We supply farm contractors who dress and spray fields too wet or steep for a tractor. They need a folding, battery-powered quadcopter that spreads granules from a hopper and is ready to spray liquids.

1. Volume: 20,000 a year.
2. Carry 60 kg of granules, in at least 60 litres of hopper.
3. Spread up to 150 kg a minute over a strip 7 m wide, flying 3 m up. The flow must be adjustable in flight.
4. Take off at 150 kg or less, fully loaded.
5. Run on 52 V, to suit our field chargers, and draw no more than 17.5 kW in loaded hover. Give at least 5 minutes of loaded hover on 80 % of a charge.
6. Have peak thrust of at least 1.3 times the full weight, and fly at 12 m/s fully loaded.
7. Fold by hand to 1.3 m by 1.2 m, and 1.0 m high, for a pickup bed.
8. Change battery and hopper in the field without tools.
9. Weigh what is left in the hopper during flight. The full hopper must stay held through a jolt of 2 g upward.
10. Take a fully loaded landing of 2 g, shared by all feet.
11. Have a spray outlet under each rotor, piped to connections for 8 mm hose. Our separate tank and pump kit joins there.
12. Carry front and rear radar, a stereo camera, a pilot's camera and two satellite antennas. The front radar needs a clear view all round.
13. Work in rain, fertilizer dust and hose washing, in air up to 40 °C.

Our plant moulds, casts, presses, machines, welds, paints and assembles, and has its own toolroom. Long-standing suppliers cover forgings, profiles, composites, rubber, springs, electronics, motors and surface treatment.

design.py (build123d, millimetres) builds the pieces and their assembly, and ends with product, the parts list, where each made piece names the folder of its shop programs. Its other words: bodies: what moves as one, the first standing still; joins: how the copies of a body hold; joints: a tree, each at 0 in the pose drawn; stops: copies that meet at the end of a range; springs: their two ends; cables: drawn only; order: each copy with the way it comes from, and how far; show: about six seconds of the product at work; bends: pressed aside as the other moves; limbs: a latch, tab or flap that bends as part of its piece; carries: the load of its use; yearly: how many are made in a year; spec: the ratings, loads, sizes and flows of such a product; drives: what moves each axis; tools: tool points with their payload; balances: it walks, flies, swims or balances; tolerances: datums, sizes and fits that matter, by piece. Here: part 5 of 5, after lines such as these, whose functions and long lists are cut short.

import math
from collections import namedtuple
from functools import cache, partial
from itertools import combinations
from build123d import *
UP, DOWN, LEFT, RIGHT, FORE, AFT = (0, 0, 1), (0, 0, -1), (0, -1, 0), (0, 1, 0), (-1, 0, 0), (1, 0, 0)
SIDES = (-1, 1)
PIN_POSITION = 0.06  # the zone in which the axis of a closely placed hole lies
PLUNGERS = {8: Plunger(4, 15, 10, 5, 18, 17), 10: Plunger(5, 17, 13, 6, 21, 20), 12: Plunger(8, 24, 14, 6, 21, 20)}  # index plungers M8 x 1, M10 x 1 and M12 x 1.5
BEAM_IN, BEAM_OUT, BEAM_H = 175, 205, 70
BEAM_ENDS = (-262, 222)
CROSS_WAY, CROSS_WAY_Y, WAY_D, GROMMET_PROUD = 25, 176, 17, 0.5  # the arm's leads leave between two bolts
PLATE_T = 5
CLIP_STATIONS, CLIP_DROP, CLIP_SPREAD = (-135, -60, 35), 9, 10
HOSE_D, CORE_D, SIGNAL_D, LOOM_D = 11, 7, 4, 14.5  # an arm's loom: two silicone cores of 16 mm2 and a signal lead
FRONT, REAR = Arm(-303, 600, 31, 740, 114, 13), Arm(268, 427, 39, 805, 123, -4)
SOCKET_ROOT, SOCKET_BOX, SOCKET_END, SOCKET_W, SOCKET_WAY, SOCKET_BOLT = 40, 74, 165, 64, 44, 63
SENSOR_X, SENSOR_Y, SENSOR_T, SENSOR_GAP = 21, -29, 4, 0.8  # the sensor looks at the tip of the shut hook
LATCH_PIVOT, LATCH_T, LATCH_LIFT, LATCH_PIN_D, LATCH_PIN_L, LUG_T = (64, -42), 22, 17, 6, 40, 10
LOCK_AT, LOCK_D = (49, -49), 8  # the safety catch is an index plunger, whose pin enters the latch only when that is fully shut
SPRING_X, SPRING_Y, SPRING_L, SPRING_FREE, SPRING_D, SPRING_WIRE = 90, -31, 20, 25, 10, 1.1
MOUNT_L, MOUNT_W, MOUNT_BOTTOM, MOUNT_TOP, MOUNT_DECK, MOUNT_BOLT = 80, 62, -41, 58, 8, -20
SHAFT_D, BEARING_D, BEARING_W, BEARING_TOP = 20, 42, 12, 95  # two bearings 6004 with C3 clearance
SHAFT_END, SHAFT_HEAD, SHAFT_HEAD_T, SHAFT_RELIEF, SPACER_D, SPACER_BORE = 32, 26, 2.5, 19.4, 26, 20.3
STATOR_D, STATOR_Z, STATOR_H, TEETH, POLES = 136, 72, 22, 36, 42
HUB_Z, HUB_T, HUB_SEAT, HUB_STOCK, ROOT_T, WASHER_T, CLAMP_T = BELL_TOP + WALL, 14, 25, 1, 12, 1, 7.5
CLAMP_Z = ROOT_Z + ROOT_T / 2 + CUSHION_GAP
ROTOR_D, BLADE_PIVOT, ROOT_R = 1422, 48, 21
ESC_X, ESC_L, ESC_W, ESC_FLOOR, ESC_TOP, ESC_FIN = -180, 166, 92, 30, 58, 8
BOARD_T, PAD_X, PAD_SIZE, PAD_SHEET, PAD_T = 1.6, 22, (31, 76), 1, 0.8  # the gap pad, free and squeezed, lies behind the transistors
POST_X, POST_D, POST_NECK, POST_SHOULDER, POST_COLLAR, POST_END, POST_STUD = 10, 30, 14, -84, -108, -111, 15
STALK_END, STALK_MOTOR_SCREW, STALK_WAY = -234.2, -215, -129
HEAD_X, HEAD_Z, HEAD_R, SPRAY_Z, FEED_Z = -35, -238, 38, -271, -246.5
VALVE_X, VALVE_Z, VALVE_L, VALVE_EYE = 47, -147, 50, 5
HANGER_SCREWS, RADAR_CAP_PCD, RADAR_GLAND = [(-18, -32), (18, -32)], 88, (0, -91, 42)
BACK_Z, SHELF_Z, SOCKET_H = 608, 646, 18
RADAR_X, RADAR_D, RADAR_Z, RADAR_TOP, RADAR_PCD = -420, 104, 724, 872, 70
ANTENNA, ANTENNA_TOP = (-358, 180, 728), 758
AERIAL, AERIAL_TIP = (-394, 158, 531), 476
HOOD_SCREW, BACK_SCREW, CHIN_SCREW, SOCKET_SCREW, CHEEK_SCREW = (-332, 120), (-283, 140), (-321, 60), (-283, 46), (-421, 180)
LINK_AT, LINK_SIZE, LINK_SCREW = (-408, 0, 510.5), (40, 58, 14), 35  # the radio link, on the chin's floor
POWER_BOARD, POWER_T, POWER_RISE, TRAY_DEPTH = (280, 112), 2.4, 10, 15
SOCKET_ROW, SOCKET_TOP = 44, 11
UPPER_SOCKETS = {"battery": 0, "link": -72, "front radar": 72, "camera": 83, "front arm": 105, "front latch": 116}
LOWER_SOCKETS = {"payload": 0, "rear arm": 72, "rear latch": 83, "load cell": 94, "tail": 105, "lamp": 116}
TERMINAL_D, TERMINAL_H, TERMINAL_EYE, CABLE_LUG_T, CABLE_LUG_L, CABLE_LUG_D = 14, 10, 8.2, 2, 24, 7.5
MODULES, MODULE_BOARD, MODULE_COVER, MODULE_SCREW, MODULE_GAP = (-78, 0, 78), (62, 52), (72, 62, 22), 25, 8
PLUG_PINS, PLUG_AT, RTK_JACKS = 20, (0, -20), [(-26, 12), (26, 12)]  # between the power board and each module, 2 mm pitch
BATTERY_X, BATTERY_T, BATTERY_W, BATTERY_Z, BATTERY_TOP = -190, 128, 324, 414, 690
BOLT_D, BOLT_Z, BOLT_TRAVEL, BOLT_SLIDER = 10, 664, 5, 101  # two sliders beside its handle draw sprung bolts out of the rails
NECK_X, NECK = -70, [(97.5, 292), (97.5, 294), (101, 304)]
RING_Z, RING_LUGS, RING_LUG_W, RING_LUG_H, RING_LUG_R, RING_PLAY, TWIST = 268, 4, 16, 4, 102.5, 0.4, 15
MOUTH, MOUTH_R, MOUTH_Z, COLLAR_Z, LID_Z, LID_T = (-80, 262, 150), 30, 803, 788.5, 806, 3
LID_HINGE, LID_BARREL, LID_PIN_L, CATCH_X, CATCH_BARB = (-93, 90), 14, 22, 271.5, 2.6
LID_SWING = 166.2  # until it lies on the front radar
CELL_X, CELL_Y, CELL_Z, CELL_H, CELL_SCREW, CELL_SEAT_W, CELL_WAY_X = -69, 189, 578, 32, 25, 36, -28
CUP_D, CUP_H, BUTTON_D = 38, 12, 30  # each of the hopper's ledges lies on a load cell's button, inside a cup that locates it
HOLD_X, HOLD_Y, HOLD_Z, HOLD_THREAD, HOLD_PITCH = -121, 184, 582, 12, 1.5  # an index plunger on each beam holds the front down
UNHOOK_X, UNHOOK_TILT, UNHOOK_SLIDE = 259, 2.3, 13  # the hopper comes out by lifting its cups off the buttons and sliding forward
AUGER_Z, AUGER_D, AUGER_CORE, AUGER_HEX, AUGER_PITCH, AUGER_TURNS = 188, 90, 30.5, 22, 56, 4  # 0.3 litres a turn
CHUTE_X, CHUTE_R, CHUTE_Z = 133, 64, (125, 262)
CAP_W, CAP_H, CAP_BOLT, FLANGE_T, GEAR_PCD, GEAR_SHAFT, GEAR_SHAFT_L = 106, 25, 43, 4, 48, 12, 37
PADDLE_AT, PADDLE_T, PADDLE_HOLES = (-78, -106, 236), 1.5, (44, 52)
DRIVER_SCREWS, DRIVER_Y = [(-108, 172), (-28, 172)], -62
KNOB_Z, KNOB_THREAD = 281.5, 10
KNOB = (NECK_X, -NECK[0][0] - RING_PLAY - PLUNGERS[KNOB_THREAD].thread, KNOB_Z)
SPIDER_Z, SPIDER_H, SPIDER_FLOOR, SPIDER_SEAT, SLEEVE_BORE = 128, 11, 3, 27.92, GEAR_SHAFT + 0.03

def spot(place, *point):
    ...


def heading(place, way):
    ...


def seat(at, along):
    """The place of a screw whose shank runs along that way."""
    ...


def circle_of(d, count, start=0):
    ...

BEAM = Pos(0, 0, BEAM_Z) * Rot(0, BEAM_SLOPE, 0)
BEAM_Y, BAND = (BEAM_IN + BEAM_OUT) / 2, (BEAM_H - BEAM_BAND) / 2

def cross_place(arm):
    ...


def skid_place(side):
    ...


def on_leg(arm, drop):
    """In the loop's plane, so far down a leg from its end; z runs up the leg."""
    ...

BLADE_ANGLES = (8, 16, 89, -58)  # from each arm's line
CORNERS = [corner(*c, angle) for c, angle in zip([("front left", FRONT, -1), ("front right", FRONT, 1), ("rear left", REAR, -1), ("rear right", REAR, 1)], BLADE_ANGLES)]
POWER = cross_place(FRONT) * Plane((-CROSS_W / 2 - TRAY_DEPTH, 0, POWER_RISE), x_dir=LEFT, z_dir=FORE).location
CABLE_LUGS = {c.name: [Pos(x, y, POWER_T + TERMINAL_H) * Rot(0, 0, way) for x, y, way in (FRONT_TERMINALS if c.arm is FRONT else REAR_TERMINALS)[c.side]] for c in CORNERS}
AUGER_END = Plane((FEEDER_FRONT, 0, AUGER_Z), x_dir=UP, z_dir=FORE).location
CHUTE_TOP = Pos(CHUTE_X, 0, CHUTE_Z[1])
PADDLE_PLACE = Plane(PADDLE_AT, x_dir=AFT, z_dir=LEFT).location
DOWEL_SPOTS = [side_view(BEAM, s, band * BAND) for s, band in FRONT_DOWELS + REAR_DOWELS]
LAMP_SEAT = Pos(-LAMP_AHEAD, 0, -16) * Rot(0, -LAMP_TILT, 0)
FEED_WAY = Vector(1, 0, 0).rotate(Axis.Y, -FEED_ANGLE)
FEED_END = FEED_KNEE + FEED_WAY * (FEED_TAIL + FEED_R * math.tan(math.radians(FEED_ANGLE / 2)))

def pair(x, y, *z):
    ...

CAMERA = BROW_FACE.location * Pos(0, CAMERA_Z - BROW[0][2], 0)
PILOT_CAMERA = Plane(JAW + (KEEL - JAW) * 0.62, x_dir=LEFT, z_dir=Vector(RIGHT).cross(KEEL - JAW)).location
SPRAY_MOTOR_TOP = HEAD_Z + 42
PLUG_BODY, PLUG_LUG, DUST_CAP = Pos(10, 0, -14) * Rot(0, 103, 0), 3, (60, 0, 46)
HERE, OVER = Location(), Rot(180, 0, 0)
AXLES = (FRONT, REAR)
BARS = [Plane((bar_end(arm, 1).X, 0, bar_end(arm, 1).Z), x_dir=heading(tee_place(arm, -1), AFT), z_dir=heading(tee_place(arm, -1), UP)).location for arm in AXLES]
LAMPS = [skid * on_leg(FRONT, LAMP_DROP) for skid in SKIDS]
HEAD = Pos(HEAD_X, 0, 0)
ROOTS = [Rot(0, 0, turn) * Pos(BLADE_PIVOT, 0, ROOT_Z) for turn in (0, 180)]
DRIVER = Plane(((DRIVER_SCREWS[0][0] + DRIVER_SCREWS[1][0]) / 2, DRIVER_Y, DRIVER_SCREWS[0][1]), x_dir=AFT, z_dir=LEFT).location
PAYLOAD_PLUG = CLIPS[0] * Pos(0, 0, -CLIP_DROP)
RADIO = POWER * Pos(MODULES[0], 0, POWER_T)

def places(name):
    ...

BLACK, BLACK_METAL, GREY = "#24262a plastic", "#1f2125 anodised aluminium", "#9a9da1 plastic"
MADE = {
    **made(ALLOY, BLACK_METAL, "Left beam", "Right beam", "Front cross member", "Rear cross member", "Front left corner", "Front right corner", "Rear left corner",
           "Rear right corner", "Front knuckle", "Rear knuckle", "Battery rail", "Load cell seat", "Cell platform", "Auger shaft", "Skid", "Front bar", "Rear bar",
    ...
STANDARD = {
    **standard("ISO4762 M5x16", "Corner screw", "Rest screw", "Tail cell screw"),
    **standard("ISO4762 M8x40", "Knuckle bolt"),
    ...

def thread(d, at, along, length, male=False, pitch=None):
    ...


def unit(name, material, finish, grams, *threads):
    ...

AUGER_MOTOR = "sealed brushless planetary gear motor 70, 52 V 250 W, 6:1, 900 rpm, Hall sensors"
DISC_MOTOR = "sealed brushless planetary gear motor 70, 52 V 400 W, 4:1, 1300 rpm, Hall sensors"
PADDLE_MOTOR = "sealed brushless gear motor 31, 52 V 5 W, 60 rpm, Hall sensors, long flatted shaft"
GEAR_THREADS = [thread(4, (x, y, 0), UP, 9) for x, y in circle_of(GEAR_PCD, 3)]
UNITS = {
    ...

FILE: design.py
    "Sleeve dowel": unit("hollow dowel 8.2 x 10 x 14", "stainless steel", "stainless steel", 2.8),
    "Lip seal": unit("rotary shaft seal 12 x 22 x 7, type A, nbr", "rubber", "black rubber", 4.1),
    "Auger motor": unit(AUGER_MOTOR, "aluminium", BLACK_METAL, 620, *GEAR_THREADS),
    "Auger motor shaft": unit(AUGER_MOTOR, "stainless steel", "stainless steel", 52, thread(5, (0, 0, -GEAR_SHAFT_L), UP, 12)),
    "Disc motor": unit(DISC_MOTOR, "aluminium", BLACK_METAL, 620, *GEAR_THREADS),
    "Disc motor shaft": unit(DISC_MOTOR, "stainless steel", "stainless steel", 52),
    "Paddle motor": unit(PADDLE_MOTOR, "aluminium", BLACK_METAL, 95),
    "Paddle shaft": unit(PADDLE_MOTOR, "stainless steel", "stainless steel", 25, *[thread(3, (0, 0, -z), LEFT, 4) for z in PADDLE_HOLES]),
    "Spreader driver": unit("potted three-channel brushless driver 52 V 3 x 10 A, limited to 25 A peak, CAN", "aluminium", BLACK_METAL, 257),
    "Payload plug": unit("sealed circular cable plug and socket, 60 V 50 A with CAN", "PA6", BLACK, 70),
}
STANDARD["Knuckle bolt"]["finish"] = STANDARD["Corner screw"]["finish"] = "zinc steel"  # class 10.9; all screws in metal carry a locking patch
MADE["Motor shaft"]["threads"] = [thread(SHAFT_D, (0, 0, SHAFT_END), UP, MOUNT_TOP - SHAFT_END, True, 1)]
MADE["Stalk post"]["threads"] = [thread(10, (0, 0, MOUNT_BOTTOM), UP, POST_STUD, True)]
MADE["Motor mount"]["threads"] = [thread(10, (POST_X, 0, MOUNT_BOTTOM), UP, POST_STUD + 1)]


def xyz(vector):
    return [round(v, 4) for v in vector]


def named(names, x=0, y=0):
    """The copies of these pieces, with their places; x and y pick an end and a side of the aircraft."""
    return {f"{name}-{k}": place for name in names.split(", ") for k, place in enumerate(places(name), 1) if place.position.X * x >= 0 and place.position.Y * y >= 0}


def quarter(c):
    return {"x": c.arm.x, "y": c.side}


def own(c, names):
    return list(named(names, **quarter(c)))


def joined(names, mates, how, **pick):
    """Each copy with the nearest of its mates."""
    others = named(mates)
    return [[copy, min(others, key=lambda other: (others[other].position - place.position).length), how] for copy, place in named(names, **pick).items()]


def close_holes(points):
    """The bands of the reamed holes whose axes pass through these points."""
    return {"features": [{"at": xyz(at), "size": "H7", "position": PIN_POSITION} for at in points]}


def hinge(name, on, place, **words):
    return {"name": name, "type": "hinge", "on": on, "moves": name, "at": xyz(place.position), "axis": xyz(heading(place, UP)), **words}


def sprung_bolt(name, on, place, travel, bolt, case):
    """The bolt of a bought unit, which the unit's own spring holds out."""
    return hinge(name, on, place, type="slide", range=[0, travel], holds_by=[bolt, case])


def together(lot, way, travel, then=None):
    """then: a second move, where the first doesn't lead out into the open."""
    return [{"put": list(lot), **({"path": [xyz(Vector(way) * travel), xyz(then)]} if then else {"from": xyz(way), "travel": travel})}]


def put(names, way=UP, travel=50, then=None, **pick):
    """Steps that bring the copies in; way is in each piece's own coordinates."""
    lots = {}
    for copy, place in named(names, **pick).items():
        lots.setdefault((copy.rpartition("-")[0], *xyz(heading(place, way))), []).append(copy)
    return [step for key, lot in lots.items() for step in together(lot, key[1:], travel, then)]


def group(name, way, travel, *steps, then=None):
    return [{"group": name, "steps": sum(steps, [])}, *together([f"@{name}"], way, travel, then)]


def with_aside(steps, bolts):
    """The steps, with these sprung bolts held back in the last."""
    return [*steps[:-1], steps[-1] | {"aside": bolts}]


def run(body, place, *points):
    """Points of a cable; three more numbers give its direction there."""
    return [(body, spot(place, *p[:3]), heading(place, p[3:]) if p[3:] else None) for p in points]


def aimed(*runs):
    """The points of these runs in a row, each with its direction."""
    stops = sum(runs, [])
    ahead = [b[1] - a[1] for a, b in zip([stops[0], *stops], [*stops[1:], stops[-1]])]
    return [(body, at, (chord if way is None else way).normalized()) for (body, at, way), chord in zip(stops, ahead)]


def strand(loom, above, aside=0):
    """One lead of a loom, so far from its middle."""
    return [(body, at + (out := way.cross(Vector(UP)).normalized()) * aside + out.cross(way) * above, way) for body, at, way in loom]


def cable(d, *runs, finish="black rubber"):
    return {"d": d, "finish": finish, "through": [[body, xyz(at), xyz(way)] for body, at, way in aimed(*runs)]}


KNUCKLES, BLADES, TUBES = "Front knuckle, Rear knuckle", "Blade ccw, Blade cw", ", ".join(f"{c.name.capitalize()} tube" for c in CORNERS)
GUARDS, GUARD_TWINS, BLADE_CORES = "Motor guard, Bumper guard", "Motor guard twin, Bumper guard twin", "Blade core ccw, Blade core cw"
ON_ARM = (f"{TUBES}, {GUARDS}, {GUARD_TWINS}, Arm socket, Hinge pin, Hinge nut, Latch pin, Latch spring, Latch lock body, Latch lock nut, Tube bolt, Tube nut, Motor mount, Mount screw, Motor base, Motor screw, "
          "Stator, Motor bearing outer, Guard screw, Controller case, Controller saddle, Controller strap, Controller plug, Controller gasket, Controller board, "
          "Controller board screw, Controller screw, Strap screw, Thermal pad, Lamp lens, Stalk post, Stalk shell, Stalk back, Stalk screw, Stalk motor screw, Valve, Atomizer motor, "
          "Atomizer head, Atomizer ring, Head screw, Feed tube")
ON_ROTOR = ("Rotor bell, Magnet ring, Motor shaft, Motor bearing inner, Bearing spacer, Shaft nut, Fan lid, Blade hub, Blade clamp, Hub screw, Blade bolt, "
            "Lower blade washer, Upper blade washer")
BLADE_SWING, PARK_SKEW = (-102, 103.5), 14  # until the blade meets the hub; stowed blades point a little away from the body
LID_AXIS, CATCH_BEND = seat((LID_HINGE[0], 0, LID_Z), RIGHT), 10

bodies = {"frame": [], "lid": ["Hopper lid-1"], "spreader lock": ["Lock knob-1"],
          "auger": list(named("Auger shaft, Auger set screw, Auger disc, Auger flight, Auger cap, Auger screw, Auger motor shaft")), "paddle": list(named("Paddle, Paddle shaft, Paddle screw")),
          "disc": list(named("Disc motor shaft, Coupling, Coupling set screw, Cross pin, Disc shaft, Disc bearing inner, Slinger, Disc hub, Disc thrower, Disc dish, Disc screw"))}
joints = [hinge("auger", "frame", AUGER_END), hinge("disc", "frame", CHUTE_TOP), hinge("paddle", "frame", PADDLE_PLACE),
          hinge("lid", "frame", LID_AXIS, range=[0, LID_SWING], after={"lid catch": CATCH_BEND}, holds_by="hand"),
          sprung_bolt("spreader lock", "frame", seat(KNOB, RIGHT), PLUNGERS[KNOB_THREAD].pin, "Lock knob-1", "Lock body-1")]
for hand, side, bolt in zip(("left", "right"), SIDES, named("Battery bolt")):
    bodies[f"{hand} battery bolt"] = [bolt]
    joints.append(sprung_bolt(f"{hand} battery bolt", "frame", seat((BATTERY_X, side * BATTERY_W / 2, BOLT_Z), (0, side, 0)), BOLT_TRAVEL, bolt, "Battery-1"))
for hand, (knob, place), case in zip(("left", "right"), named("Hopper lock knob").items(), named("Hopper lock body")):
    bodies[f"{hand} hopper lock"] = [knob]
    joints.append(sprung_bolt(f"{hand} hopper lock", "frame", place, PLUNGERS[HOLD_THREAD].pin, knob, case))
drives = [{"joint": "auger", "by": ["Auger motor-1", "Auger motor shaft-1"], "rated": 2.6, "peak": 7, "speed": 900 * 6},
          {"joint": "disc", "by": ["Disc motor-1", "Disc motor shaft-1"], "rated": 2.9, "peak": 7, "speed": 1300 * 6},
          {"joint": "paddle", "by": ["Paddle motor-1", "Paddle shaft-1"], "rated": 0.5, "peak": 1.2, "speed": 60 * 6}]
stops = [{"joint": "lid", "at": angle, "between": ["Hopper lid-1", met]} for angle, met in ((0, "Hopper collar-1"), (LID_SWING, "Front radar-1"))]
springs, working, unlocked, parked, stowed = [], {"auger": 1080, "disc": 1440, "paddle": 360}, {}, {}, {side: {} for side in SIDES}
for c in CORNERS[::-1]:  # the rear arms fold first
    arm, latch, lock, rotor, atomizer = (f"{c.name} {part}" for part in ("arm", "latch", "lock", "rotor", "atomizer"))
    knuckle_copy, socket_copy, latch_copy, spring_copy = own(c, f"{KNUCKLES}, Arm socket, Latch, Latch spring")
    rest_copy = list(named("Rear arm rest" if c.arm is REAR else "Left battery guide, Right battery guide"))[c.side > 0]
    bodies |= {arm: own(c, ON_ARM), latch: [latch_copy], lock: own(c, "Latch lock knob"), rotor: own(c, ON_ROTOR), atomizer: own(c, "Atomizer shaft, Atomizer disc, Atomizer nut")}
    unlocked[lock] = PLUNGERS[LOCK_D].pin
    park = {lock: unlocked[lock], rotor: 90 + c.hand * PARK_SKEW - BLADE_ANGLES[CORNERS.index(c)], f"{c.name} blade 1": 90, f"{c.name} blade 2": -90, latch: LATCH_LIFT}
    joints += [hinge(arm, "frame", c.root, range=[0, c.arm.fold], after={**stowed[c.side], **park}, holds_by=[latch_copy, knuckle_copy]),
               hinge(latch, arm, c.root * Pos(*LATCH_PIVOT), range=[0, LATCH_LIFT], after={lock: unlocked[lock]}), hinge(rotor, arm, c.pod), hinge(atomizer, arm, c.pod * HEAD),
               sprung_bolt(lock, arm, c.root * Pos(*LOCK_AT), unlocked[lock], *own(c, "Latch lock knob, Latch lock body"))]
    for k, (blade, core, bush, washer, root) in enumerate(zip(own(c, BLADES), own(c, BLADE_CORES), own(c, "Blade bush"), own(c, "Upper blade washer"), ROOTS), 1):
        bodies[f"{c.name} blade {k}"] = [blade, core, bush]
        joints.append(hinge(f"{c.name} blade {k}", rotor, c.rotor * root, range=sorted(c.spin * angle for angle in BLADE_SWING), holds_by=[washer, blade]))
    stops += [{"joint": arm, "at": 0, "between": [socket_copy, own(c, "Stop screw")[0]]}, {"joint": arm, "at": c.arm.fold, "between": [socket_copy, rest_copy]},
              *[{"joint": latch, "at": angle, "between": [latch_copy, socket_copy]} for angle in (0, LATCH_LIFT)]]
    springs.append({"copy": spring_copy, "from": [arm, xyz(spot(c.root, SPRING_X, SPRING_Y, 0))], "to": [latch, xyz(spot(c.root, SPRING_X, SPRING_Y - SPRING_L, 0))]})
    drives += [{"joint": rotor, "by": own(c, "Stator, Magnet ring"), "rated": 24, "peak": 40, "speed": 2200 * 6},
               {"joint": atomizer, "by": own(c, "Atomizer motor, Atomizer shaft"), "rated": 0.05, "peak": 0.12, "speed": 14000 * 6}]
    working |= {rotor: 1440 * c.spin, atomizer: 2160}
    parked |= {**park, rotor: working[rotor] + park[rotor]}
    stowed[c.side] = {**park, arm: c.arm.fold}


def side_steps(side):
    hand, add_on = ("left", "right")[side > 0], partial(put, y=side)
    legs, below = [heading(skid_place(side) * on_leg(arm, 0), UP) for arm in AXLES], partial(together, way=heading(BEAM, DOWN), travel=50)
    clips, screws = list(named("Hose clip", y=side)), list(named("Clip screw", y=side))
    return group(f"{hand} side", (0, side, 0), 80, add_on("Skid"), [{"put": list(named("Foot", y=side)), "in_place": "opened"}],
                 *[together(named(f"{end} tee", y=side), leg, 260) + together([f"{end} {hand} corner-1"], leg, 60) for end, leg in zip(("Front", "Rear"), legs)],
                 add_on("Foot screw, Foot nut, Leg bolt, Leg nut"), put(f"{hand.capitalize()} beam", (0, -side, 0)), add_on("Corner dowel, Corner screw, Sleeve dowel, Beam grommet"),
                 below(clips[1:2]), add_on("Hose coupling", FORE, 40), below(clips[::2]), below(screws[1:]), add_on("Payload plug", DOWN), below(screws[:1]),
                 add_on("Battery rail", RIGHT), add_on("Rail screw"), put(f"{hand.capitalize()} battery guide", (0, side, 0)), add_on("Guide screw, Guide top screw, Load cell seat"),
                 together([f"Load cell-{1 + (side > 0)}"], UP, 50), add_on("Cell front screw, Cell back screw, Hopper lock block, Block screw"),
                 add_on("Lamp clamp back", RIGHT), add_on("Work lamp, Lamp clamp", LEFT), add_on("Lamp screw"))


def arm_steps(c):
    add_on, up = partial(put, **quarter(c)), heading(c.pod, UP)
    upper, lower = zip(own(c, "Motor bearing outer"), own(c, "Motor bearing inner"))
    bell = group(f"{c.name} bell", up, 90, add_on("Rotor bell"), add_on("Magnet ring", DOWN), add_on("Motor shaft", UP, 95))
    motor = group(f"{c.name} motor", up, 40, add_on("Motor base"), together(upper, -up, 50), add_on("Bearing spacer", DOWN), together(lower, -up, 30), add_on("Stator"), bell, add_on("Shaft nut"))
    board = group(f"{c.name} board", heading(c.esc, DOWN), 40, add_on("Controller board"), add_on("Controller plug", DOWN))
    case = group(f"{c.name} case", heading(c.esc, UP), 40, add_on("Controller case, Lamp lens"), add_on("Thermal pad", DOWN), board, add_on("Controller board screw"))
    controller = group(f"{c.name} controller", heading(c.esc, UP), 40, add_on("Controller saddle, Controller gasket"), case, add_on("Controller screw"))
    sprayer = group(f"{c.name} sprayer", heading(c.pod, LEFT), 50, together(own(c, "Atomizer motor, Atomizer shaft"), up, 50), add_on("Atomizer ring"), add_on("Atomizer head", DOWN),
                    add_on("Head screw"), add_on("Feed tube", AFT), add_on("Atomizer disc", DOWN), add_on("Atomizer nut"))
    whole = group(f"{c.name} boom", heading(c.pin, AFT), 80, add_on("Arm socket"), add_on(TUBES, AFT, 130), add_on("Tube bolt, Tube nut", UP, 95), add_on("Motor mount", AFT, 90),
                  motor, add_on("Motor screw", UP, 110), add_on("Mount screw"), add_on("Stalk post", DOWN), add_on("Stalk back", RIGHT), add_on("Valve", LEFT), sprayer,
                  add_on("Stalk shell", LEFT), add_on("Stalk screw, Stalk motor screw"), controller, add_on("Controller strap", DOWN), add_on("Strap screw"),
                  add_on(GUARDS, LEFT, 100), add_on(GUARD_TWINS, RIGHT, 100), add_on("Guard screw", UP, 70))
    latch = add_on("Latch spring", UP, 20) + add_on("Latch", (-0.24, -1, 0), 4, heading(c.root, LEFT) * 25) + add_on("Latch pin")
    lock = group(f"{c.name} plunger", heading(c.root, UP), 30, together(own(c, "Latch lock body, Latch lock knob"), heading(c.root, UP), 30), add_on("Latch lock nut", DOWN, 20))
    return whole + add_on("Hinge pin", UP, 100) + add_on("Hinge nut", UP, 20) + latch + lock


def payload_steps():
    """The spreader is twisted onto the hopper, and both go into the frame from above, without the disc: the hooks slide under the platform, then the front drops and is locked."""
    spindle = group("spindle", LEFT, 70, put("Spider"), together(named("Disc bearing outer, Disc bearing inner"), UP, 20), put("Disc shaft, Slinger, Coupling", UP, 120), put("Disc hub", DOWN),
                    put("Cross pin, Coupling set screw"))
    feeder = group("feeder", LEFT, 110, put("Feeder left, Spreader driver, Driver screw"), together(named("Paddle motor, Paddle shaft"), LEFT, 70), put("Paddle motor screw"),
                   put("Paddle, Paddle screw", UP, 10))
    auger = group("auger drive", FORE, 250, put("Motor cap", x=-1), put("Lip seal", x=-1), together(named("Auger motor, Auger motor shaft"), FORE, 50), put("Gear motor screw", x=-1),
                  put("Auger shaft", DOWN), put("Auger set screw", UP, 10), put("Auger disc", DOWN, 240), *[together([flight], AFT, 240) for flight in named("Auger flight")],
                  put("Auger cap", DOWN), put("Auger screw"))
    disc = group("disc drive", UP, 50, put("Motor cap", x=1), put("Lip seal", x=1), together(named("Disc motor, Disc motor shaft"), UP, 50), put("Gear motor screw", x=1))
    spreader = group("spreader", DOWN, 30, put("Feeder right"), spindle, feeder, put("Feeder screw"), auger, disc,
                     *[put(name, UP, travel, (0, side * 200, 0), y=side) for name, travel in (("Cap bolt", 18), ("Cap nut", 9)) for side in SIDES])
    spreader[-1] |= {"turn": {"at": [NECK_X, 0, RING_Z], "axis": UP, "angle": TWIST}}
    payload = group("payload", UP, 700, put("Hopper, Hopper pad"), put("Neck ring, Hopper cup, Hopper hook", DOWN), put("Hopper keeper, Hopper collar"), put("Collar screw, Collar nut", UP, 20),
                    put("Hopper lid", FORE, CATCH_BARB - 0.3, (0, 0, 40)), put("Lid screw, Lid nut", UP, 35), spreader, together(named("Lock body, Lock knob"), LEFT, 30))
    tilt = {"at": [UNHOOK_X, 0, CELL_Z + CELL_H - CUP_H / 2], "axis": RIGHT, "angle": UNHOOK_TILT}
    lowered = {"put": ["@payload"], "turn": tilt, "path": [(-UNHOOK_SLIDE, 0, 0), (0, 0, 60), (36, 0, 0), (0, 0, 640)]}
    return sum([together(named("Hopper lock body, Hopper lock knob", y=side), (0, side, 0), 40) for side in SIDES], [payload[0], lowered])


order = sum([
    side_steps(-1), put("Front bar, Front cross member, Rear cross member", RIGHT),
    group("rear radar", RIGHT, 50, put("Rear radar"), put("Radar hanger"), put("Hanger screw"), put("Rear bar", RIGHT, 330), put("Hanger set screw")),
    side_steps(1), put("Tee screw, Tee nut", UP, 40), put(KNUCKLES, AFT), put("Hinge bush, Latch sensor, Stop screw", UP, 15), put("Knuckle bolt", UP, 100), put("Knuckle grommet, Cross grommet", UP, 17),
    put("Tail cover"), put("Tail tub", DOWN), put("Tail screw", UP, 60), put("Tail load cell, Tail cell screw, Cell platform, Platform screw"), put("Power tray, Tray screw, Tray gasket"),
    group("power", heading(POWER, UP), 40, put("Power board, Module socket, Power terminal")), put("Power board screw, Cable lug, Lug screw"),
    put("Module gasket, Module spacer, Radio board, Flight board, Payload board, Module cover, Vent membrane, Radio cover, Radio grommet, Module screw"),
    put("Nose back, Back screw", UP, 120), put("Battery socket", AFT, 42, (0, 0, 100)), put("Socket screw", UP, 80), together(named("Bus bar"), FORE, 70), put("Bus bar screw"),
    group("hood", UP, 120, put("Nose hood, Front radar, Antenna, Stereo camera"), put("Radar screw, Antenna nut, Camera screw", UP, 20)), put("Hood screw", UP, 100),
    group("chin", DOWN, 38, put("Nose chin, Aerial, Pilot camera, Link unit"), put("Aerial nut, Pilot camera nut, Link screw", UP, 20), then=(-220, 0, 0)), put("Chin screw, Cheek screw", UP, 110),
    *[arm_steps(c) for c in CORNERS], put(f"Fan lid, Blade hub, Lower blade washer, {BLADE_CORES}, {BLADES}, Blade bush, Upper blade washer, Blade clamp, Hub screw, Blade bolt"),
    payload_steps(),
    group("thrower", DOWN, 35, put("Disc thrower, Disc dish")), put("Disc screw", UP, 20), put("Rear arm rest", LEFT), put("Rest screw"),
    put("Front arm catch, Rear arm catch", UP, 10),
    with_aside(together(named("Battery, Battery bolt"), UP, 300), {bolt: (0, -side * BOLT_TRAVEL, 0) for side, bolt in zip(SIDES, named("Battery bolt"))}),
], [])

fixed = partial(run, "frame")
in_nose, on_link = partial(fixed, cross_place(FRONT)), partial(fixed, Pos(LINK_AT))


def plugged(name, side=-1):
    """A lead that leaves its socket on the power board, toward the nose."""
    x, y = (UPPER_SOCKETS[name], SOCKET_ROW) if name in UPPER_SOCKETS else (LOWER_SOCKETS[name], -SOCKET_ROW)
    return fixed(POWER, (-side * x, y, POWER_T, *UP), (-side * x, y, POWER_T + SOCKET_TOP, *UP))


def turned_back(name, side=-1, r=13):
    """The same, and round the board's nearer edge toward the tail."""
    x, up = (UPPER_SOCKETS[name], 1) if name in UPPER_SOCKETS else (LOWER_SOCKETS[name], -1)
    bend = Pos(-side * x, up * (SOCKET_ROW + r), POWER_T + SOCKET_TOP)
    return plugged(name, side) + fixed(POWER * bend, (0, 0, r, 0, up, 0), (0, up * r, 0, *DOWN))


def in_beam(side, socket, y, z, to, r=10):
    behind = in_nose((-28, side * LOWER_SOCKETS[socket], -52, *AFT), (-8, side * (LOWER_SOCKETS[socket] + 50), -45 - y, 1, side * 5, 0))
    return turned_back(socket, side, r) + behind + fixed(BEAM * Pos(0, side * (BEAM_Y + y), z), (BEAM_ENDS[0], 0, 0, *AFT), (to, 0, 0, *AFT))


def under_beam(side, y, *stations):
    return fixed(BEAM * Pos(0, side * (BEAM_Y + y), -BEAM_H / 2 - CLIP_DROP), *[(s, 0, 0, math.copysign(1, stations[-1] - stations[0]), 0, 0) for s in stations])

def arm_cables(c):
    side, hand, amber = c.side, c.hand, "#c9a468 rubber"
    pod = partial(run, f"{c.name} arm", c.pod)
    plug_x, plug_y, sensor = ESC_X + ESC_L / 2 + 23, hand * 42, places("Latch sensor")[CORNERS.index(c)]

    def along_plate(z):
        """Between the corner plate and the folded socket."""
        return fixed(c.knuckle, *[(-34, y, hand * z, *LEFT) for y in (105, 55)])

    def into_tube(z):
        """Round the knuckle, and past the far side of the tube's bolt, so that the folded arm bends it widely."""
        return fixed(c.knuckle, (3, 30, hand * z, *AFT)) + run(f"{c.name} arm", c.pin, *[(x, -hand * 14, z, *AFT) for x in (SOCKET_BOLT, SOCKET_END)])

    if c.arm is FRONT:
        lead = in_nose((-38, side * CROSS_WAY_Y, 0, *AFT), (-2, side * CROSS_WAY_Y, 0, *AFT), (CROSS_WAY, side * 203, 0, 0, side, 0), (CROSS_WAY, side * 222, 0, 0, side, 0))
        signal = plugged("front arm", side) + in_nose((-82, side * 122, 42), (-70, side * 163, 12))
        hose = under_beam(side, CLIP_SPREAD, CLIP_STATIONS[1] - 38, CLIP_STATIONS[0] - 15) + fixed(HERE, (-205, side * 230, 519)) + fixed(c.knuckle, (-34, 56, -hand * 18, 0, -1, hand))
        sense = plugged("front latch", side) + in_nose((-78, side * 132, 50), (-58, side * 185, 24), (-42, side * 216, 4))
    else:
        lead = in_nose((-22, side * 100, -62, 1, side * 0.9, 0), (4, side * 146, -72, 1, side * 8, -1)) + under_beam(side, -CLIP_SPREAD, -250, 110) + fixed(HERE, (128, side * 200, 408)) + along_plate(7)
        signal = turned_back("rear arm", side)
        hose = under_beam(side, CLIP_SPREAD, CLIP_STATIONS[1] + 26, 60) + fixed(HERE, (105, side * 198, 404), (135, side * 208, 392)) + along_plate(-7)
        sense = in_beam(side, "rear latch", 6, -10, 150) + fixed(cross_place(REAR), (-38, side * 196, 36), (28, side * 196, 35), (41, side * 204, 25), (38.5, side * 221, 12))
    loom = aimed(lead, into_tube(7), pod((38, -hand * 11, -7, *AFT), (70, hand * 21, -7, 0, hand, 0), (38, hand * 53, -7, *FORE), (-40, plug_y, -10, *FORE), (plug_x, plug_y, -10, *FORE)))
    cores = [cable(CORE_D, fixed(POWER * lug, (CABLE_LUG_L, 0, CABLE_LUG_D / 2, *AFT)), strand(loom, pole * CORE_D / 2)) for pole, lug in zip((1, -1), CABLE_LUGS[c.name])]
    phases = [cable(CORE_D, pod((plug_x, plug_y, z, *AFT), (x, hand * y, MOUNT_TOP - 5, *UP), (x, hand * y, STATOR_Z - 3, *UP))) for z, (x, y) in zip((2, 10, 18), circle_of(122, 48)[18:21])]
    return [*cores, *phases, cable(SIGNAL_D, signal, strand(loom, 0, -hand * (LOOM_D - SIGNAL_D - 1) / 2)),
            cable(HOSE_D, hose, into_tube(-7), pod((-400, hand * 8, -4, *AFT), (-200, hand * 8, 8, *AFT), (44, 0, 15, *AFT), (76, 0, -16, *DOWN), (55, 0, -46, -1, 0, -1), (VALVE_X - 3, 0, -80, *DOWN), (VALVE_X, 0, VALVE_Z + VALVE_L / 2, *DOWN)), finish=amber),
            cable(HOSE_D, pod((VALVE_X, 0, VALVE_Z - VALVE_L / 2, *DOWN), (*spot(HEAD, *FEED_END), *-FEED_WAY)), finish=amber),
            cable(4, pod((plug_x, hand * 36, -20, *AFT), (30, hand * 36, -24, *AFT), (47, hand * 18, -36), (44, hand * 8, -55, *DOWN), (37, 0, -113, *DOWN), (23, 0, STALK_WAY, *FORE),
                         (-14, -3, -146), (HEAD_X + 15, 0, SPRAY_MOTOR_TOP, *DOWN))),
            cable(3, pod((VALVE_EYE - 5, 1, VALVE_Z, *FORE), (-14, 6, -165), (HEAD_X + 15, 6, SPRAY_MOTOR_TOP, *DOWN))),
            cable(3, sense, fixed(sensor, (-6, 0, SENSOR_T / 2, *AFT)))]


# Rails: 52 V from the battery (40 Ah, 335 A in loaded hover, 600 A peak) by two bars of 80 mm2 to the power board; the pack's own button, fuse and switch cut all drives.
#   Seven fused converters on the power board, each 1 A and rated 100 V: two side by side give 12 V to the three modules alone, and one to the link unit; four give 24 V,
#   to each work lamp, to front radar and stereo camera, and to rear radar and latch sensors; the thin leads are fused. 3.3 V from a regulator on each other board.
# Rotor motors, 4: two bolted cores of 16 mm2 (52 V, 84 A, 150 A peak) feed the controller board, and three of 16 mm2 the stator; they run without encoders.
#   A rotor lifts 315 N at 1690 rpm and 22 N m, and 470 N at the pack's peak current. At 0.159 N m/A the phases carry 138 A in hover (113 A rms), and the controller
#   limits them to 250 A. The signal lead brings each controller its own throttle line, and the CAN bus that ends in the two front or the two rear controllers.
# Atomizer motors, 4: 52 V, 2 A through a 4 A fuse, and speed signal, from the controller's plug; each has its driver inside, which also switches the valve.
#   Their hoses end at capped tees: the pumps leave with the liquid tank, so the atomizers get no liquid while the hopper is in.
# Auger, disc and paddle motors: the payload lead (52 V, 16 A through a slow 30 A fuse, CAN) feeds the spreader driver; one lead to each motor carries phases
#   (9.5 A at the rated torque, 23 A at the peak) and Hall signals. The disc's rated torque throws 190 kg a minute at 600 rpm, about 9 m/s; smaller flows are thrown faster.
# Radars, stereo camera, work lamps, latch sensors, load cells, link unit and the pack's CAN: one lead each to a sealed socket on the power board.
#   Their CAN bus ends in the rear radar and the spreader driver. The antennas plug into the radio board; aerials and both cameras' video into the link unit.
#   Lamps have plugs of 2 pins, latch sensors and the pack's short lead 3, load cells 4, the link unit 8; arms, radars and stereo camera have 6, with one pin-out.
cables = [
    *[lead for c in CORNERS for lead in arm_cables(c)],
    cable(3, turned_back("battery", r=10), fixed(HERE, (-345, 0, 664), (-312, 0, SHELF_Z + SOCKET_H / 2, *AFT), (SOCKET_SCREW[0] - 19, 0, SHELF_Z + SOCKET_H / 2, *AFT))),
    *[cable(3, in_beam(side, "load cell", 0, -10, CELL_WAY_X - 25), fixed(HERE, (CELL_WAY_X, side * BEAM_Y, 530, *UP), (CELL_WAY_X, side * BEAM_Y, CELL_Z, *UP), (CELL_X + 19, side * BEAM_Y, CELL_Z + 14, *FORE))) for side in SIDES],
    cable(3, in_beam(-1, "tail", -6, -14, 150), fixed(cross_place(REAR), (-38, -184, 36), (0, -160, 40, *RIGHT), (0, -21, 41, *RIGHT))),
    cable(5, in_beam(1, "tail", -6, -14, 210, 16), fixed(HERE, (224, 186, 408, *DOWN), (262, 190, 345), (335, 200, 255)),
          fixed(Pos(BARS[1].position), (-15, 150, 2, *LEFT), (-23, 95, 4, *LEFT), (-23, -97, 4, *LEFT), (-11.5, -120, -16, 23, 0, -40)), fixed(places("Rear radar")[0] * Pos(RADAR_GLAND), (0, -5.5, -4, *RIGHT))),
    *[cable(4, turned_back("lamp", side), fixed(HERE, (-308, side * 128, 546), (-297, side * 150, 522), (-320, side * 160, 494), (-375, side * 165, 478)), fixed(lamp * LAMP_SEAT, (2, 0, 44, *DOWN))) for side, lamp in zip(SIDES, LAMPS)],
    cable(5, plugged("front radar"), fixed(HERE, (RADAR_X, 0, RADAR_Z - 20, *UP), (RADAR_X, 0, RADAR_Z, *UP))),
    cable(4, plugged("camera"), fixed(CAMERA, (2.2, 0, -12, *UP), (2.2, 0, 0, *UP))),
    cable(4, plugged("link"), fixed(HERE, (-410, 60, 600), (-412, 46, 540)), on_link((-12, LINK_SIZE[1] / 2, 8, *LEFT))),
    cable(3, on_link((-LINK_SIZE[0] / 2, 16, 10, *FORE)), fixed(HERE, (-442, 16, 540), (-448, 8, 660)), fixed(CAMERA, (-2.2, 0, -12, *UP), (-2.2, 0, 0, *UP))),
    cable(3, on_link((-LINK_SIZE[0] / 2, -22, 10, *FORE)), fixed(HERE, (-442, -28, 536), (-432, -26, 554), (-423, -12, 550)), fixed(PILOT_CAMERA, (0, 0, -22, *UP), (0, 0, -10, *UP))),
    *[cable(3, fixed(RADIO, (*jack, MODULE_GAP + BOARD_T, *UP), (*jack, MODULE_COVER[2] + 6, *UP)), in_nose((-100, side * 70 + 50, 42)), fixed(Pos(at), (0, 0, -45, *UP), (0, 0, -10, *UP)))
      for side, jack, at in zip(SIDES, RTK_JACKS[::-1], pair(*ANTENNA))],
    *[cable(3, on_link((12, side * LINK_SIZE[1] / 2, 8, 0, side, 0)), fixed(Pos(at), (0, -side * 20, 28, 0, side, 0), (0, 0, 9, *DOWN))) for side, at in zip(SIDES, pair(*AERIAL))],
    cable(8, plugged("payload"), in_nose((-87, 0, -57, *DOWN), (-62, 0, -80, *AFT), (-12, -8, -64), (22, -70, -72), (22, -150, -92)), fixed(HERE, (-235, -186, 490), (-195, -187, 482)), fixed(PAYLOAD_PLUG * PLUG_BODY, (0, 0, 0, *UP))),
    cable(8, fixed(PAYLOAD_PLUG * PLUG_BODY, (0, 0, 90, *UP)), fixed(HERE, (-5, -170, 370), (2, -125, 270), (5, -85, 205), (DRIVER_SCREWS[1][0] - 6, -74, 182, *FORE))),
    cable(5, fixed(DRIVER, (-34, -14, 12, *FORE)), fixed(HERE, (-170, -66, 138), (-245, -20, 128), (-252, 0, AUGER_Z - 9, *UP))),
    cable(5, fixed(DRIVER, (34, -14, 12, *AFT)), fixed(HERE, (35, -66, 170), (55, -62, 260), (85, -35, 330), (CHUTE_X - 9, 0, 349, *AFT))),
    cable(4, fixed(DRIVER, (-34, 14, 12, *FORE)), fixed(HERE, (-124, -97, 205, 0, -2, 2)), fixed(PADDLE_PLACE, (-15.5, 0, 16, *AFT))),
]

# Holes that slip over a pair of pins far apart
tolerances = {f"{c.name.capitalize()} corner": close_holes([(x, c.side * (BEAM_OUT + PLATE_T / 2), z) for x, z in DOWEL_SPOTS if x * c.arm.x > 0]) for c in CORNERS}
tolerances["Blade clamp"] = close_holes([(side * BLADE_PIVOT, 0, CLAMP_Z + CLAMP_T / 2) for side in SIDES])

product = {
    "name": "Farm quadcopter with granule spreader",
    "yearly": 20000,
    "pieces": {**MADE, **STANDARD, **UNITS},
    "bodies": bodies,
    "joins": [
        *joined("Hinge bush", KNUCKLES, "press"), *joined("Latch sensor", KNUCKLES, "glue"), *joined("Front tee, Rear tee", "Skid", "glue"),
        *[[sleeve, f"{c.name.capitalize()} corner-1", "press"] for c in CORNERS for sleeve in own(c, "Sleeve dowel")],
        *joined("Foot, Lamp clamp, Lamp clamp back", "Skid", "clamp"), *joined("Hose coupling", "Hose clip", "clamp"),
        *joined("Arm socket, Motor mount", TUBES, "glue"), *joined("Latch pin", "Arm socket", "press"), *joined("Motor bearing outer", "Motor base", "press"),
        *joined("Stator", "Motor base", "glue"), *joined(BLADES, BLADE_CORES, "overmould"), *joined("Blade bush", BLADE_CORES, "press"),
        *joined("Rotor bell, Motor bearing inner", "Motor shaft", "press"), *joined("Magnet ring", "Rotor bell", "glue"),
        *joined("Lamp lens, Thermal pad, Controller plug", "Controller case", "glue"), *joined("Controller saddle, Controller strap", TUBES, "clamp"),
        *joined("Stalk shell, Stalk back", "Stalk post", "clamp"), *joined("Feed tube", "Atomizer head", "glue"), *joined("Vent membrane", "Module cover", "glue"),
        *[["Battery-1", rail, "rests"] for rail in named("Battery rail")],
        *[["Hopper-1", cell, "rests"] for cell in named("Load cell, Cell platform")], *joined("Hopper cup, Hopper keeper, Hopper hook, Neck ring", "Hopper", "weld"), *joined("Hopper pad", "Hopper", "snap"),
        *joined("Knuckle grommet", KNUCKLES, "press"), *joined("Cross grommet", "Front cross member", "press"), *joined("Beam grommet", "Left beam, Right beam", "press"),
        *joined("Front arm catch", "Left battery guide", "snap", y=-1), *joined("Front arm catch", "Right battery guide", "snap", y=1),
        *[[catch, rest, "snap"] for side, rest in zip(SIDES, named("Rear arm rest")) for catch in named("Rear arm catch", y=side)], *joined("Corner dowel", "Left beam, Right beam", "press"),
        *joined("Module socket, Power terminal", "Power board", "solder"), *joined("Controller plug", "Controller board", "solder"), *joined("Lip seal", "Motor cap", "press"),
        *joined("Disc bearing outer", "Spider", "press"), *joined("Disc bearing inner, Cross pin, Slinger", "Disc shaft", "press"), *joined("Disc dish", "Disc thrower", "weld"),
    ],
    "tolerances": tolerances,
    "joints": joints,
    "stops": stops,
    "limbs": [{"name": "lid catch", "of": "Hopper collar-1", "box": [[CATCH_X - CATCH_BARB - 0.4, -21, COLLAR_Z + 3.5], [CATCH_X + 4, 21, LID_Z + 10]], "at": [CATCH_X + 1, 0, COLLAR_Z + 3.5], "axis": RIGHT, "range": [0, CATCH_BEND]}],
    "bends": [[catch, passing] for c in CORNERS for catch in own(c, "Front arm catch, Rear arm catch") for passing in own(c, "Arm socket" if c.arm is FRONT else TUBES)],
    "springs": springs,
    "drives": drives,
    "tools": [{"on": "Hopper-1", "at": [60, 0, 620], "payload_kg": 60}],
    "balances": True,
    "carries": [{"on": ["Hopper-1"], "newtons": 590}],
    "cables": cables,
    "order": order,
    "show": [{"light": True, "seconds": 0.3}, {"move": working, "seconds": 3.5, "steady": True}, {"move": unlocked, "seconds": 0.2}, {"move": parked, "seconds": 0.8},
             *[{"move": {f"{c.name} arm": arm.fold for c in CORNERS if c.arm is arm}, "seconds": 1} for arm in (REAR, FRONT)]],
    "spec": {"grams": 64000, "volts": 52, "watts": 17500,
             "flows": [{"of": "granules", "bar": 0, "in": [NECK_X, 0, NECK[2][1]], "out": [CHUTE_X - 35, 0, SPIDER_Z], "bore": 6}]},
}
